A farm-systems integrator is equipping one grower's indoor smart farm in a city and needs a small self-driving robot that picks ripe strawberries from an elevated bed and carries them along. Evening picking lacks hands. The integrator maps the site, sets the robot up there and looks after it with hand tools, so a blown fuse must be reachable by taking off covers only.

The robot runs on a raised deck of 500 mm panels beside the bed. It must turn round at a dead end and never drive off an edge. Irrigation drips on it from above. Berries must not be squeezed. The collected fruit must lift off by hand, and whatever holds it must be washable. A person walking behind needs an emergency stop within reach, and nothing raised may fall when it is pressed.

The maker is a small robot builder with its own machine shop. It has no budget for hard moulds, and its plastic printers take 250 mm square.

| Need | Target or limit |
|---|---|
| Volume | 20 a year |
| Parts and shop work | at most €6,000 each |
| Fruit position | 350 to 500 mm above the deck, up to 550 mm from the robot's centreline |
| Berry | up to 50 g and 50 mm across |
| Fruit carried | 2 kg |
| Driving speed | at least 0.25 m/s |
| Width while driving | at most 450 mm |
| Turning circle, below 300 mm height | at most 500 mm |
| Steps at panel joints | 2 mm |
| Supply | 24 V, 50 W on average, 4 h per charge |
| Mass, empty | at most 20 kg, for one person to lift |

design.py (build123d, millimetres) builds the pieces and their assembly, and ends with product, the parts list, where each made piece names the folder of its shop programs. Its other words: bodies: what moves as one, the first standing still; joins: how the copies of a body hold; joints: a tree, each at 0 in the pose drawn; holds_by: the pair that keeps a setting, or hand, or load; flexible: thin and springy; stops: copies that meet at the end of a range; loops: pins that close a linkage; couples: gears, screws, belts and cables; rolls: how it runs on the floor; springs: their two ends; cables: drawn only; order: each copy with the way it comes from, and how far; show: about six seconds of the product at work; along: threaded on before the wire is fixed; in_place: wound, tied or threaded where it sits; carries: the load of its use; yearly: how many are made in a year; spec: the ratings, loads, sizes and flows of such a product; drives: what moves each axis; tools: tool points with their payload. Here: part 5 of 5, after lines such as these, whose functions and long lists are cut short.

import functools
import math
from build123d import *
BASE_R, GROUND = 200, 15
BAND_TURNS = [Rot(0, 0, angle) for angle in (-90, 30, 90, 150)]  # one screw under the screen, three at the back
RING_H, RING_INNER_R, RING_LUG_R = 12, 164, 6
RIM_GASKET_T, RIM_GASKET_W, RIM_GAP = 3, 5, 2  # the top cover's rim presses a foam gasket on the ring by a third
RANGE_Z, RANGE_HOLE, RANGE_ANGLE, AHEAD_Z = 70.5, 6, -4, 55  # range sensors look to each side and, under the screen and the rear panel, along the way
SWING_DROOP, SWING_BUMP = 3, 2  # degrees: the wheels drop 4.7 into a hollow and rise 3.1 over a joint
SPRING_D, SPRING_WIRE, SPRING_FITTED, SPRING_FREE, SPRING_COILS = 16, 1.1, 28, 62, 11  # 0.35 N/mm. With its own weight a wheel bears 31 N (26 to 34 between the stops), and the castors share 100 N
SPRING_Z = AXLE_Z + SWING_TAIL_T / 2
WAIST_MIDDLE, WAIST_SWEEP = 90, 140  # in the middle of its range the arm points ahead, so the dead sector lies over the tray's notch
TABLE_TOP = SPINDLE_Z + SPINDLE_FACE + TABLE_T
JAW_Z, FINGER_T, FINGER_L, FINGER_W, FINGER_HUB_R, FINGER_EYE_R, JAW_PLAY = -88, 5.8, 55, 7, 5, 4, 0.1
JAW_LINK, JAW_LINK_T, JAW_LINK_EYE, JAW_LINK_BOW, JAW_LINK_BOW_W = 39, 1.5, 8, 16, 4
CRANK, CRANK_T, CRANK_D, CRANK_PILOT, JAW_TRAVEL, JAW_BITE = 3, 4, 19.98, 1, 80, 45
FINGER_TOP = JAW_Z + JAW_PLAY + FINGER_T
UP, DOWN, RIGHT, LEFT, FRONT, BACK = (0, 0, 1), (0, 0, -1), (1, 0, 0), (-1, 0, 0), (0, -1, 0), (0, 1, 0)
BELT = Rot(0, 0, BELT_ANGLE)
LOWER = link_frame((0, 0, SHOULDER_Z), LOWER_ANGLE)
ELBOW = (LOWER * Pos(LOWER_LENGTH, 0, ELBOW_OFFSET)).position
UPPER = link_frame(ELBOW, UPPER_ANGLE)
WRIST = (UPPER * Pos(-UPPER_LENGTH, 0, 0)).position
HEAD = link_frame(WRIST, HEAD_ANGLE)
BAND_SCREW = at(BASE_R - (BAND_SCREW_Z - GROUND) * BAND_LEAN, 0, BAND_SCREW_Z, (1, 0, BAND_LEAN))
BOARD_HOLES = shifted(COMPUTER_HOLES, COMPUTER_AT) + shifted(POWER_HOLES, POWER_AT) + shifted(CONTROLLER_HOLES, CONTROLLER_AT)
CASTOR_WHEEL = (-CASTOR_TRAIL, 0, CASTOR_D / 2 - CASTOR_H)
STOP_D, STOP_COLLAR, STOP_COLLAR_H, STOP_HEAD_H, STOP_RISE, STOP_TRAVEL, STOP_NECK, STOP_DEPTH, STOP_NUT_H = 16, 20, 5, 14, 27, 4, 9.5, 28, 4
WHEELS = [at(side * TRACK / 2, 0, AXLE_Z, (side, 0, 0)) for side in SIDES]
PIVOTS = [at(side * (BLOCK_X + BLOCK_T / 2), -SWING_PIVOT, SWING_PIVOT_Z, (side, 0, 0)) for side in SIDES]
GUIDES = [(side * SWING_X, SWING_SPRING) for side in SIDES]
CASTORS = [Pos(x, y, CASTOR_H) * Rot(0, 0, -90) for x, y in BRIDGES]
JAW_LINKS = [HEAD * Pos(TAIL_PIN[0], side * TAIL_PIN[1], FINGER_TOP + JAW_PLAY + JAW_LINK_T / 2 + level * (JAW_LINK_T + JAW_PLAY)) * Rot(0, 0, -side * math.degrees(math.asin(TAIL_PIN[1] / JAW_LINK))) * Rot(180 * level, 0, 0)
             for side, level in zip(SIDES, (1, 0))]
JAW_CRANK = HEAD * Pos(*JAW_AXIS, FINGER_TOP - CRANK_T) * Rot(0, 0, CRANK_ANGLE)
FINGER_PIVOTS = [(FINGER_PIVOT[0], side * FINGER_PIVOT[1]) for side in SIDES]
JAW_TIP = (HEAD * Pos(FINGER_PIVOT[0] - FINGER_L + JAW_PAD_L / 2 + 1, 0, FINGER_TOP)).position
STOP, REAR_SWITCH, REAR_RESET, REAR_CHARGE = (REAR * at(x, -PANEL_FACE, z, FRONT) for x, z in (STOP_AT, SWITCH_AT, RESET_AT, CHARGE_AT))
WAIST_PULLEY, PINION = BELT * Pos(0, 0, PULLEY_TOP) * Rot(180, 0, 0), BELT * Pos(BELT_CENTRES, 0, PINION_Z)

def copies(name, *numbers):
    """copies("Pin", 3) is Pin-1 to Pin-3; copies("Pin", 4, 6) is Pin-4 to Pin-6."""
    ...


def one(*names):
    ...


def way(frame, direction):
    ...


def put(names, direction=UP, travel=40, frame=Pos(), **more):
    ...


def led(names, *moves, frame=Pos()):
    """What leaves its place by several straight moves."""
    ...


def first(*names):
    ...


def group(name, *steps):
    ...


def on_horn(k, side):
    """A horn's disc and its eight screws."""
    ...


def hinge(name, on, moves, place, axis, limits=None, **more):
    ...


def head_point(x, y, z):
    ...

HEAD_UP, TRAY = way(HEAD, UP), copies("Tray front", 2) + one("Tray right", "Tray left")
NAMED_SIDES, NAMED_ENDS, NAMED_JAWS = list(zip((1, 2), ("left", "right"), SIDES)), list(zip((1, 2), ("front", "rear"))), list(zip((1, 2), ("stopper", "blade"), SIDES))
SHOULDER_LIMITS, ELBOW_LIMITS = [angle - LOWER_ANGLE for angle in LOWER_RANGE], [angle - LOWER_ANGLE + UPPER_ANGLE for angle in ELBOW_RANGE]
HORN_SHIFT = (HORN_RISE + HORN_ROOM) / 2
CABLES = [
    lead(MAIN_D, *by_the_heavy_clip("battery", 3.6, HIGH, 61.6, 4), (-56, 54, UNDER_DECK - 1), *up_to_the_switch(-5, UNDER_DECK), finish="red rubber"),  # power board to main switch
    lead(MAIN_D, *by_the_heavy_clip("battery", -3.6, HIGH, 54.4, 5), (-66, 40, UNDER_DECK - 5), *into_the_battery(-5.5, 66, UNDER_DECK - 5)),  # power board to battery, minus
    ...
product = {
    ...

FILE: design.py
    "joins": [  # screws on the arm, in the jaws, in the pulleys and at the wheels go in with medium thread-locker, which is no join here
        *[[f"{inner}-{k}", f"{outer}-{k}", how] for k in (1, 2) for inner, outer, how in (("Swing bush", "Swing arm", "press"), ("Finger bush", "Finger", "press"), ("Jaw dowel", "Finger", "press"), ("Jaw pad", "Finger", "glue"),
                                                                                          ("Cross pin", "Tube socket", "press"), ("Range sensor", "Trim band", "glue"), ("Right cover", "Trim band", "glue"), ("Left cover", "Trim band", "glue"),
                                                                                          ("Rim gasket", "Top ring", "glue"))],
        *[[copy, on, how] for name, count, on, how in (
            ("Bearing outer ring", 2, "Pedestal-1", "press"), ("Lamp", 2, "Head housing-1", "glue"), ("Fruit sensor", 1, "Head housing-1", "glue"), ("Seam strip", 2, "Front top cover-1", "glue"),
            ("Tube socket", 2, "Upper tube-1", "glue"), ("Cable tie", 2, "Upper tube-1", "tie"), ("Home magnet", 1, "Waist pulley-1", "glue"),
            ("Stop pin", 2, "Pedestal-1", "press"), ("Pedestal seal", 1, "Pedestal-1", "glue"), ("Spindle bung", 1, "Spindle-1", "press"), ("Spindle bung", 1, "Slip ring rotor-1", "press"), ("Link tie", 1, "Link bar-1", "tie"),
            ("Grommet", 1, "Shoulder cheek-2", "snap"), ("Battery pad", 1, "Battery strap-1", "glue"), ("Screen gasket", 1, "Screen surround-1", "glue")) for copy in copies(name, count)],
        *[[copy, on, "press"] for inserts, on in (  # the inserts are knurled and melted in
            (copies("Screen insert", 4) + copies("Panel insert", 4), "Screen surround-1"), (copies("Panel insert", 5, 8), "Rear panel-1"),
            (copies("Lid insert", 4), "Head lid-1"), (copies("Housing insert", 6), "Head housing-1")) for copy in inserts],
        ["Stop pin-3", "Turntable-1", "press"], ["Rest pad-1", "Shoulder rest-1", "glue"], ["Rest pad-2", "Elbow rest-1", "glue"], ["Range sensor-3", "Trim band-1", "glue"], ["Range sensor-4", "Trim band-2", "glue"],
        ["Brow seal-1", "Screen surround-1", "glue"], ["Brow seal-2", "Rear panel-1", "glue"], ["Crank bearing outer ring-1", "Pivot plate-1", "press"], ["Crank bearing inner ring-1", "Jaw crank-1", "glue"],
        ["Camera plug-1", "Camera-1", "press"],  # it is plugged in, and the socket's springs hold it
        ["Lead fuse-1", "Battery hatch-1", "rests"],  # its two stiff cores keep it upright
        ["Tray front-1", "Tray front-2", "glue"], ["Tray right-1", "Tray front-1", "glue"], ["Tray left-1", "Tray front-2", "glue"],
        *[[f"Tray magnet-{k}", section, "glue"] for k, section in enumerate(TRAY, 1)], *[["Tray liner-1", section, "rests"] for section in TRAY],
        *[[f"Tray magnet-{k}", f"Top screw-{k}", "magnet"] for k in (1, 2, 3, 4)],
    ],
    "joints": [
        hinge("swing", "frame", "swing frame", PIVOTS[1].position, RIGHT, (-SWING_DROOP, SWING_BUMP), lifted=True),
        *[hinge(f"{side} wheel", "swing frame", f"{side} wheel", WHEELS[k - 1].position, LEFT) for k, side, _ in NAMED_SIDES],
        *[hinge(f"{end} swivel", "frame", f"{end} castor fork", CASTORS[k - 1].position, UP) for k, end in NAMED_ENDS],
        *[hinge(f"{end} castor", f"{end} castor fork", f"{end} castor wheel", (CASTORS[k - 1] * Pos(*CASTOR_WHEEL)).position, LEFT) for k, end in NAMED_ENDS],
        {"name": "stop button", "type": "slide", "on": "frame", "moves": "stop head", "at": list((STOP * Pos(0, 0, STOP_RISE)).position), "axis": list(FRONT), "range": [0, STOP_TRAVEL], "holds_by": one("Stop button head", "Stop button body")},
        # To find home, the waist creeps at low current to a stop and back to the magnet
        hinge("waist", "frame", "turret", (0, 0, TABLE_TOP), UP, (WAIST_MIDDLE - WAIST_SWEEP, WAIST_MIDDLE + WAIST_SWEEP)),
        hinge("waist motor", "frame", "pinion", PINION.position, UP),
        hinge("shoulder", "turret", "lower link", LOWER.position, FRONT, SHOULDER_LIMITS),
        hinge("elbow", "lower link", "upper link", ELBOW, BACK, ELBOW_LIMITS),
        hinge("wrist", "upper link", "head", WRIST, BACK, (-22, 100)),
        hinge("jaws", "head", "crank", JAW_CRANK.position, way(HEAD, DOWN), (-JAW_BITE, JAW_TRAVEL)),  # blade and stopper touch at 0; below it the links bend, and the fingers stand
        *[hinge(f"{jaw} finger", "head", f"{jaw} finger", head_point(*FINGER_PIVOTS[k - 1], FINGER_TOP - FINGER_T / 2), HEAD_UP) for k, jaw, _ in NAMED_JAWS],
        *[hinge(f"{jaw} link", "crank", f"{jaw} link", (JAW_LINKS[k - 1] * Pos(JAW_LINK, 0, 0)).position, HEAD_UP) for k, jaw, _ in NAMED_JAWS],
    ],
    "loops": [{"between": [f"{jaw} link", f"{jaw} finger"], "at": list(JAW_LINKS[k - 1].position), "axis": HEAD_UP} for k, jaw, _ in NAMED_JAWS],
    "couples": [{"follows": "waist motor", "drive": "waist", "between": one("Pinion", "Waist pulley"), "belt": "Belt-1"}],
    "stops": [{"joint": "swing", "at": angle, "between": [f"Swing arm-{k}", f"{stop}-{k}"]} for k in (1, 2) for angle, stop in ((-SWING_DROOP, "Spring guide"), (SWING_BUMP, "Spring cap"))]
    + [{"joint": "waist", "at": WAIST_MIDDLE + side * WAIST_SWEEP, "between": ["Stop pin-3", f"Stop pin-{k}"]} for k, _, side in NAMED_SIDES]
    + [{"joint": "shoulder", "at": SHOULDER_LIMITS[0], "between": one("Shoulder fork", "Rest pad")}, {"joint": "elbow", "at": ELBOW_LIMITS[0], "between": ["Elbow fork-1", "Rest pad-2"]}],
    "springs": [{"copy": f"Wheel spring-{k}", "from": ["swing frame", [*GUIDES[k - 1], SPRING_Z]], "to": ["frame", [*GUIDES[k - 1], SPRING_Z + SPRING_FITTED]]} for k in (1, 2)],
    "rolls": {"along": list(BACK), "wheels": [[f"{side} wheel", f"Tyre-{k}"] for k, side, _ in NAMED_SIDES] + [[f"{end} castor", f"Castor wheel-{k}"] for k, end in NAMED_ENDS]},
    "drives": [
        *[{"joint": f"{side} wheel", "by": [f"Hub stator-{k}", f"Hub rotor-{k}"], "rated": 1, "peak": 2, "speed": 344, "brake": True} for k, side, _ in NAMED_SIDES],  # 0.3 m/s
        {"joint": "waist", "by": one("Stepper", "Stepper shaft"), "rated": 3, "peak": 5, "speed": 90},  # 0.4 N m x 5 x 3
        # A smart servo is rated at a fifth of stall. The controller refuses any pose that loads the shoulder beyond that, and parks it on its rest between rows
        {"joint": "shoulder", "by": one("Shoulder servo", "Shoulder horn"), "rated": 4.2, "peak": 21, "speed": 60},
        {"joint": "elbow", "by": one("Elbow servo", "Elbow horn"), "rated": 2.1, "peak": 10.6, "speed": 60},
        {"joint": "wrist", "by": one("Wrist servo", "Wrist horn"), "rated": 0.8, "peak": 4.1, "speed": 90},
        {"joint": "jaws", "by": one("Jaw servo", "Jaw horn"), "rated": 0.2, "peak": 0.5, "speed": 240},  # its current is limited to half of stall; the links set the force: 30 N, for 10 N of grip and 15 N of cut
    ],
    "tools": [{"on": "Finger-2", "at": list(JAW_TIP), "payload_kg": 0.05}],
    "carries": [{"on": TRAY, "newtons": 20}],
    "spec": {"grams": 15000, "volts": 24, "watts": 50, "run_hours": 4},
    "cables": CABLES,
    "order": [
        first("Chassis-1"),
        put(copies("Pivot block", 2)), put(copies("Spring guide", 2)), put(copies("Chassis screw", 6), DOWN, 15),
        group("strap", first("Battery strap-1"), put("Battery pad-1", DOWN, 80)), put("@strap", UP, 80), put(copies("Strap screw", 4), UP, 10),
        *[group(f"{side} arm", first(f"Swing arm-{k}"), put(f"Swing bush-{k}", (sign, 0, 0))) for k, side, sign in NAMED_SIDES],
        group("swing frame", first("Cross bar-1"), *[step for k, side, sign in NAMED_SIDES for step in (
            put(f"@{side} arm", (sign, 0, 0)), put(copies("Cross bar screw", 3 * k - 2, 3 * k), (sign, 0, 0)),
            put([f"Hub stator-{k}", f"Hub rotor-{k}", f"Tyre-{k}"], (sign, 0, 0)), put(copies("Hub screw", 4 * k - 3, 4 * k), (-sign, 0, 0)))]),
        put("@swing frame", UP, 100), put(copies("Swing washer", 4)), *[put(f"Swing pivot-{k}", (sign, 0, 0)) for k, _, sign in NAMED_SIDES],
        put(copies("Wheel spring", 2)), put(copies("Spring cap", 2)), put(copies("Spring cap screw", 2)),
        *[step for k, end in NAMED_ENDS for step in (
            group(f"{end} castor", first(f"Castor bridge-{k}"), put([f"Castor {part}-{k}" for part in ("plate", "fork", "wheel")], DOWN, 60), put(copies("Castor screw", 4 * k - 3, 4 * k), DOWN, 16),
                  put(copies("Castor nut", 4 * k - 3, 4 * k))),
            put(f"@{end} castor", UP, 80))],
        put(copies("Bridge screw", 8)), put(copies("Edge sensor", 6)), put(copies("Edge sensor nut", 6)),
        put(copies("Post", 6)), put(copies("Chassis screw", 7, 12), DOWN, 15), put(copies("Deck standoff", 4)),
        group("deck", first("Deck-1"), put(copies("Board standoff", len(BOARD_HOLES))), put(one("Computer", "Power board", "Base controller")), put(copies("Board screw", len(BOARD_HOLES))),
              put(one("Servo converter", "Logic converter", "Stepper driver")), put(copies("Module screw", 6)),
              put(copies("Slip ring standoff", 2)), put(one("Slip ring housing", "Slip ring rotor")), put(copies("Slip ring screw", 2)),
              put(copies("Cable clip", 4)), put(copies("Clip screw", 4)), put(copies("Cable clip", 5, 7), DOWN), put(copies("Clip screw", 5, 7), DOWN)),
        put("@deck", UP, 60), put(copies("Deck screw", 4)),
        group("waist", first("Pedestal-1"), put(copies("Stop pin", 2)), put(["Bearing outer ring-1", "Bearing inner ring-1"], DOWN), put("Spacer sleeve-1", UP, 60), put(["Bearing outer ring-2", "Bearing inner ring-2"]), put("Spindle-1", UP, 100),
              put("Spacer ring-1", DOWN, 30), put("Circlip-1", DOWN, 30)),
        group("motor", first("Motor plate-1"), put(one("Stepper", "Stepper shaft"), DOWN), put(copies("Stepper screw", 4)), put("Pinion-1"), put("Pinion set screw-1", RIGHT, 10, BELT),
              put("Home sensor-1"), put("Home sensor nut-1"), put(copies("Motor standoff", 4))),
        group("upper plate", first("Upper plate-1"), put("@waist", UP, 40), put(copies("Pedestal screw", 6), UP, 12), put("Pedestal seal-1"), put("Pulley key-1", RIGHT, 10),
              group("pulley", first("Waist pulley-1"), put("Home magnet-1", DOWN)), put("@pulley", DOWN),
              *[put(f"Pulley set screw-{k}", RIGHT, 10, WAIST_PULLEY * Rot(0, 0, turn)) for k, turn in ((1, 180), (2, 270))],
              put("@motor", DOWN), {"put": ["Belt-1"], "in_place": "wound"},  # the belt is endless: it is slipped over both pulleys while the motor stands in
              put(copies("Tension washer", 4)), put(copies("Tension screw", 4), UP, 15), put("Stop receiver-1"), put(copies("Receiver screw", 2))),
        put("@upper plate", UP, 210), put(copies("Post screw", 6)),
        put("Bottom band-1", UP, 220), *[put(f"Band {part}-{k}", UP, 12, turn * BAND_SCREW) for k, turn in enumerate(BAND_TURNS, 1) for part in ("washer", "screw")],
        group("turntable", first("Turntable-1"), put("Stop pin-3")), put("@turntable"), put(copies("Turntable screw", 6)), put("Spindle bung-1"),

        group("lower link", first("Shoulder fork-1"), put(copies("Link bar", 2), RIGHT, 20, LOWER), put(copies("Bar end screw", 4), LEFT, 15, LOWER), put(copies("Link spacer", 2), DOWN, 40, LOWER),
              put("Elbow rest-1", UP, 30, LOWER), put("Rest pad-2", UP, 10, LOWER), put(copies("Spacer screw", 3), FRONT), put(copies("Spacer screw", 4, 6), BACK),
              put("Elbow plate-1", FRONT), put(copies("Elbow plate screw", 2), FRONT), put(one("Elbow servo", "Elbow horn"), BACK), put("Plate spacer-1", BACK), put(copies("Elbow servo screw", 4) + ["Plate spacer screw-1"], FRONT),
              put("Elbow plate-2", BACK), put(copies("Elbow plate screw", 3, 4) + copies("Elbow servo screw", 5, 8) + ["Plate spacer screw-2"], BACK),
              *[step for k, _, side in NAMED_SIDES for step in (led([f"Shoulder servo-{k}", f"Shoulder horn-{k}"], (0, -side * HORN_SHIFT, 0), (0, 0, -45)), *on_horn(k, (0, side, 0)))],
              put("Shoulder cheek-1", RIGHT, 10), put(copies("Shoulder servo screw", 8), RIGHT, 10), put("Shoulder cheek-2", LEFT, 10), put(copies("Shoulder servo screw", 9, 16), LEFT, 10)),
        put("@lower link"), group("rest", first("Shoulder rest-1"), put("Rest pad-1")), put("@rest", RIGHT, 30), put(copies("Cheek screw", 4), UP, 12), put("Grommet-1", LEFT, 10),
        group("upper link", first("Elbow fork-1"), put("Tube socket-1", LEFT, 20, UPPER), put(copies("Socket screw", 4), RIGHT, 12, UPPER), put("Upper tube-1", LEFT, 20, UPPER), put("Tube socket-2", LEFT, 20, UPPER),
              put(copies("Cross pin", 2), FRONT, 30), put("Wrist holder-1", LEFT, 20, UPPER), put(copies("Socket screw", 5, 8), LEFT, 12, UPPER), put(one("Wrist servo", "Wrist horn"), DOWN, 40, UPPER),
              put(copies("Wrist servo screw", 4), UP, 10, UPPER), put("Near wrist cheek-1", FRONT, 25), put(copies("Wrist horn screw", 8), FRONT, 10), put("Far wrist cheek-1", BACK, 25), put(copies("Wrist horn screw", 9, 16), BACK, 10)),
        group("lid", first("Head lid-1"), put(copies("Lid insert", 4), UP, 10, HEAD), put("Camera-1", LEFT, 40, HEAD), put(copies("Camera screw", 2), RIGHT, 10, HEAD), put("Camera plug-1", FRONT)),
        *[group(f"{jaw} finger", first(f"Finger-{k}"), put(f"Finger bush-{k}", UP, 10, HEAD), put(f"Jaw pad-{k}", (0, -side, 0), 10), put(f"Jaw dowel-{k}", UP, 10, HEAD),
                put(f"{jaw.title()}-1", UP, 10, HEAD), put(copies(f"{jaw.title()} screw", 2), UP, 10, HEAD)) for k, jaw, side in NAMED_JAWS],
        group("jaws", first("Pivot plate-1"), put(one("Crank bearing outer ring", "Crank bearing inner ring"), UP, 10, HEAD),
              *[put(f"@{jaw} finger", (0, side, 0), 20) for _, jaw, side in NAMED_JAWS], put(copies("Finger pivot", 2), UP, 20, HEAD)),
        group("head", first("Head housing-1"), put(copies("Housing insert", 6), UP, 30, HEAD), put(copies("Lamp", 2), RIGHT, 12, HEAD), put("Fruit sensor-1", LEFT, 20, HEAD),
              put(copies("Tail socket", 2), RIGHT, 15, HEAD), put(copies("Tail nut", 2), LEFT, 10, HEAD), put("Head board-1", UP, 40, HEAD), put(copies("Head board screw", 2), UP, 40, HEAD),
              put(one("Jaw servo", "Jaw horn"), UP, 45, HEAD), put(copies("Jaw servo screw", 4), DOWN, 10, HEAD),
              put("@jaws", UP, 30, HEAD), put("Jaw crank-1", UP, 20, HEAD), put(copies("Crank screw", 2), UP, 20, HEAD), put(copies("Pivot plate screw", 2), UP, 30, HEAD),
              *[put(name, UP, 20, HEAD) for name in ("Link washer-1", "Jaw link-2", "Jaw link-1", "Link washer-2")], put(copies("Link pin", 3), UP, 20, HEAD),
              put("@lid", UP, 20, HEAD), put(copies("Lid screw", 4), UP, 12, HEAD)),
        led("@upper link", (0, -HORN_SHIFT, 0), (-40, 0, 0), frame=UPPER), *on_horn(3, FRONT), put("Idler pin-1", BACK, 15), put(copies("Idler screw", 4), BACK, 10),
        led("@head", (0, 0, -3), (-170, 0, 0), frame=HEAD), put(copies("Wrist cheek screw", 4), UP, 12, HEAD),
        put(copies("Tail plug", 2), RIGHT, 10, HEAD), {"put": copies("Cable tie", 2) + ["Link tie-1"], "in_place": "tied"},
        # The covers go on last and in halves, so that they come off with the arm in place
        group("screen", first("Screen surround-1"), put(copies("Screen insert", 4) + copies("Panel insert", 4), BACK), put("Screen gasket-1", BACK), put("Screen-1", BACK), put(copies("Screen screw", 4), BACK)),
        group("rear panel", first("Rear panel-1"), put(copies("Panel insert", 5, 8), FRONT), put(one("Main switch", "Reset button", "Charge socket"), BACK), put(one("Stop button body", "Stop button head"), BACK),
              put(one("Main switch nut", "Reset nut", "Charge nut", "Stop button nut"), FRONT), put("Fan-1", FRONT), put(copies("Fan screw", 4), BACK), put(copies("Fan nut", 4), FRONT), put("Stop button contacts-1", FRONT),
              put("Switch flap-1", BACK), put(copies("Flap screw", 2), BACK)),
        *[step for k, end, panel, sign in ((1, "front", "screen", -1), (2, "rear", "rear panel", 1)) for step in (
            group(f"{end} cover", first(f"Trim band-{k}"), put(f"Range sensor-{k}", (sign, 0, 0), 10, Rot(0, 0, RANGE_ANGLE)), put(f"Range sensor-{k + 2}", (0, -sign, 0), 10), put(f"Right cover-{k}"), put(f"Left cover-{k}"),
                  put(f"@{panel}", (0, sign, 0)), put(copies("Panel screw", 4 * k - 3, 4 * k), (0, -sign, 0), 12), put(f"Brow seal-{k}", UP, 15)),
            group(f"{end} ring", first(f"Top ring-{k}"), put(f"Rim gasket-{k}")),
            led(f"@{end} cover", (0, 0, 25), (0, sign * BASE_R, 0)), led(f"@{end} ring", (0, 0, RING_H), (0, sign * BASE_R, 0)))],
        put(copies("Ring screw", 8), UP, 25), put(copies("Top standoff", 6), UP, 12),
        group("front top", first("Front top cover-1"), put(copies("Seam strip", 2), BACK)), led("@front top", (0, 0, RIM_GASKET_T - RIM_GAP), (0, -45, 0), (0, 0, 30), (0, -150, 0)),
        group("rear top", first("Rear top cover-1"), put("Top socket-1"), put("Top nut-1", DOWN)),
        led("@rear top", (0, 0, RIM_GASKET_T - RIM_GAP), (0, 36, 0), (0, 0, 30), (0, 150, 0)), put(copies("Top screw", 6), UP, 12), put("Top plug-1", UP, 10),
        put("Battery-1", DOWN, 80), group("hatch", first("Battery hatch-1"), put("Lead fuse-1")), put("@hatch", DOWN), put(copies("Hatch screw", 4), DOWN, 10),
        group("tray", first("Tray front-1"), put("Tray front-2", LEFT), put(one("Tray right", "Tray left"), BACK), put(copies("Tray magnet", 4), DOWN), put("Tray liner-1", UP, 100)),
        led("@tray", (0, 0, 6), (0, -320, 0)),
    ],
    "show": [
        {"move": {"roll": -250}, "seconds": 1},
        {"move": {"shoulder": 65, "elbow": 45, "wrist": 24, "waist": -15, "jaws": JAW_TRAVEL}, "seconds": 1.2},
        {"move": {"shoulder": 100, "elbow": 100, "wrist": 4, "waist": -15}, "seconds": 1},
        {"move": {"jaws": 0}, "seconds": 0.4},
        {"move": {"shoulder": 40, "elbow": 10, "wrist": 30, "waist": 155}, "seconds": 1.9},
        {"move": {"shoulder": 12, "elbow": -4, "wrist": 0, "waist": 155}, "seconds": 0.5},
        {"move": {"jaws": JAW_TRAVEL}, "seconds": 0.4},
        {"move": {"shoulder": 0, "elbow": 0, "waist": 0, "jaws": 0}, "seconds": 1.8},
    ],
}
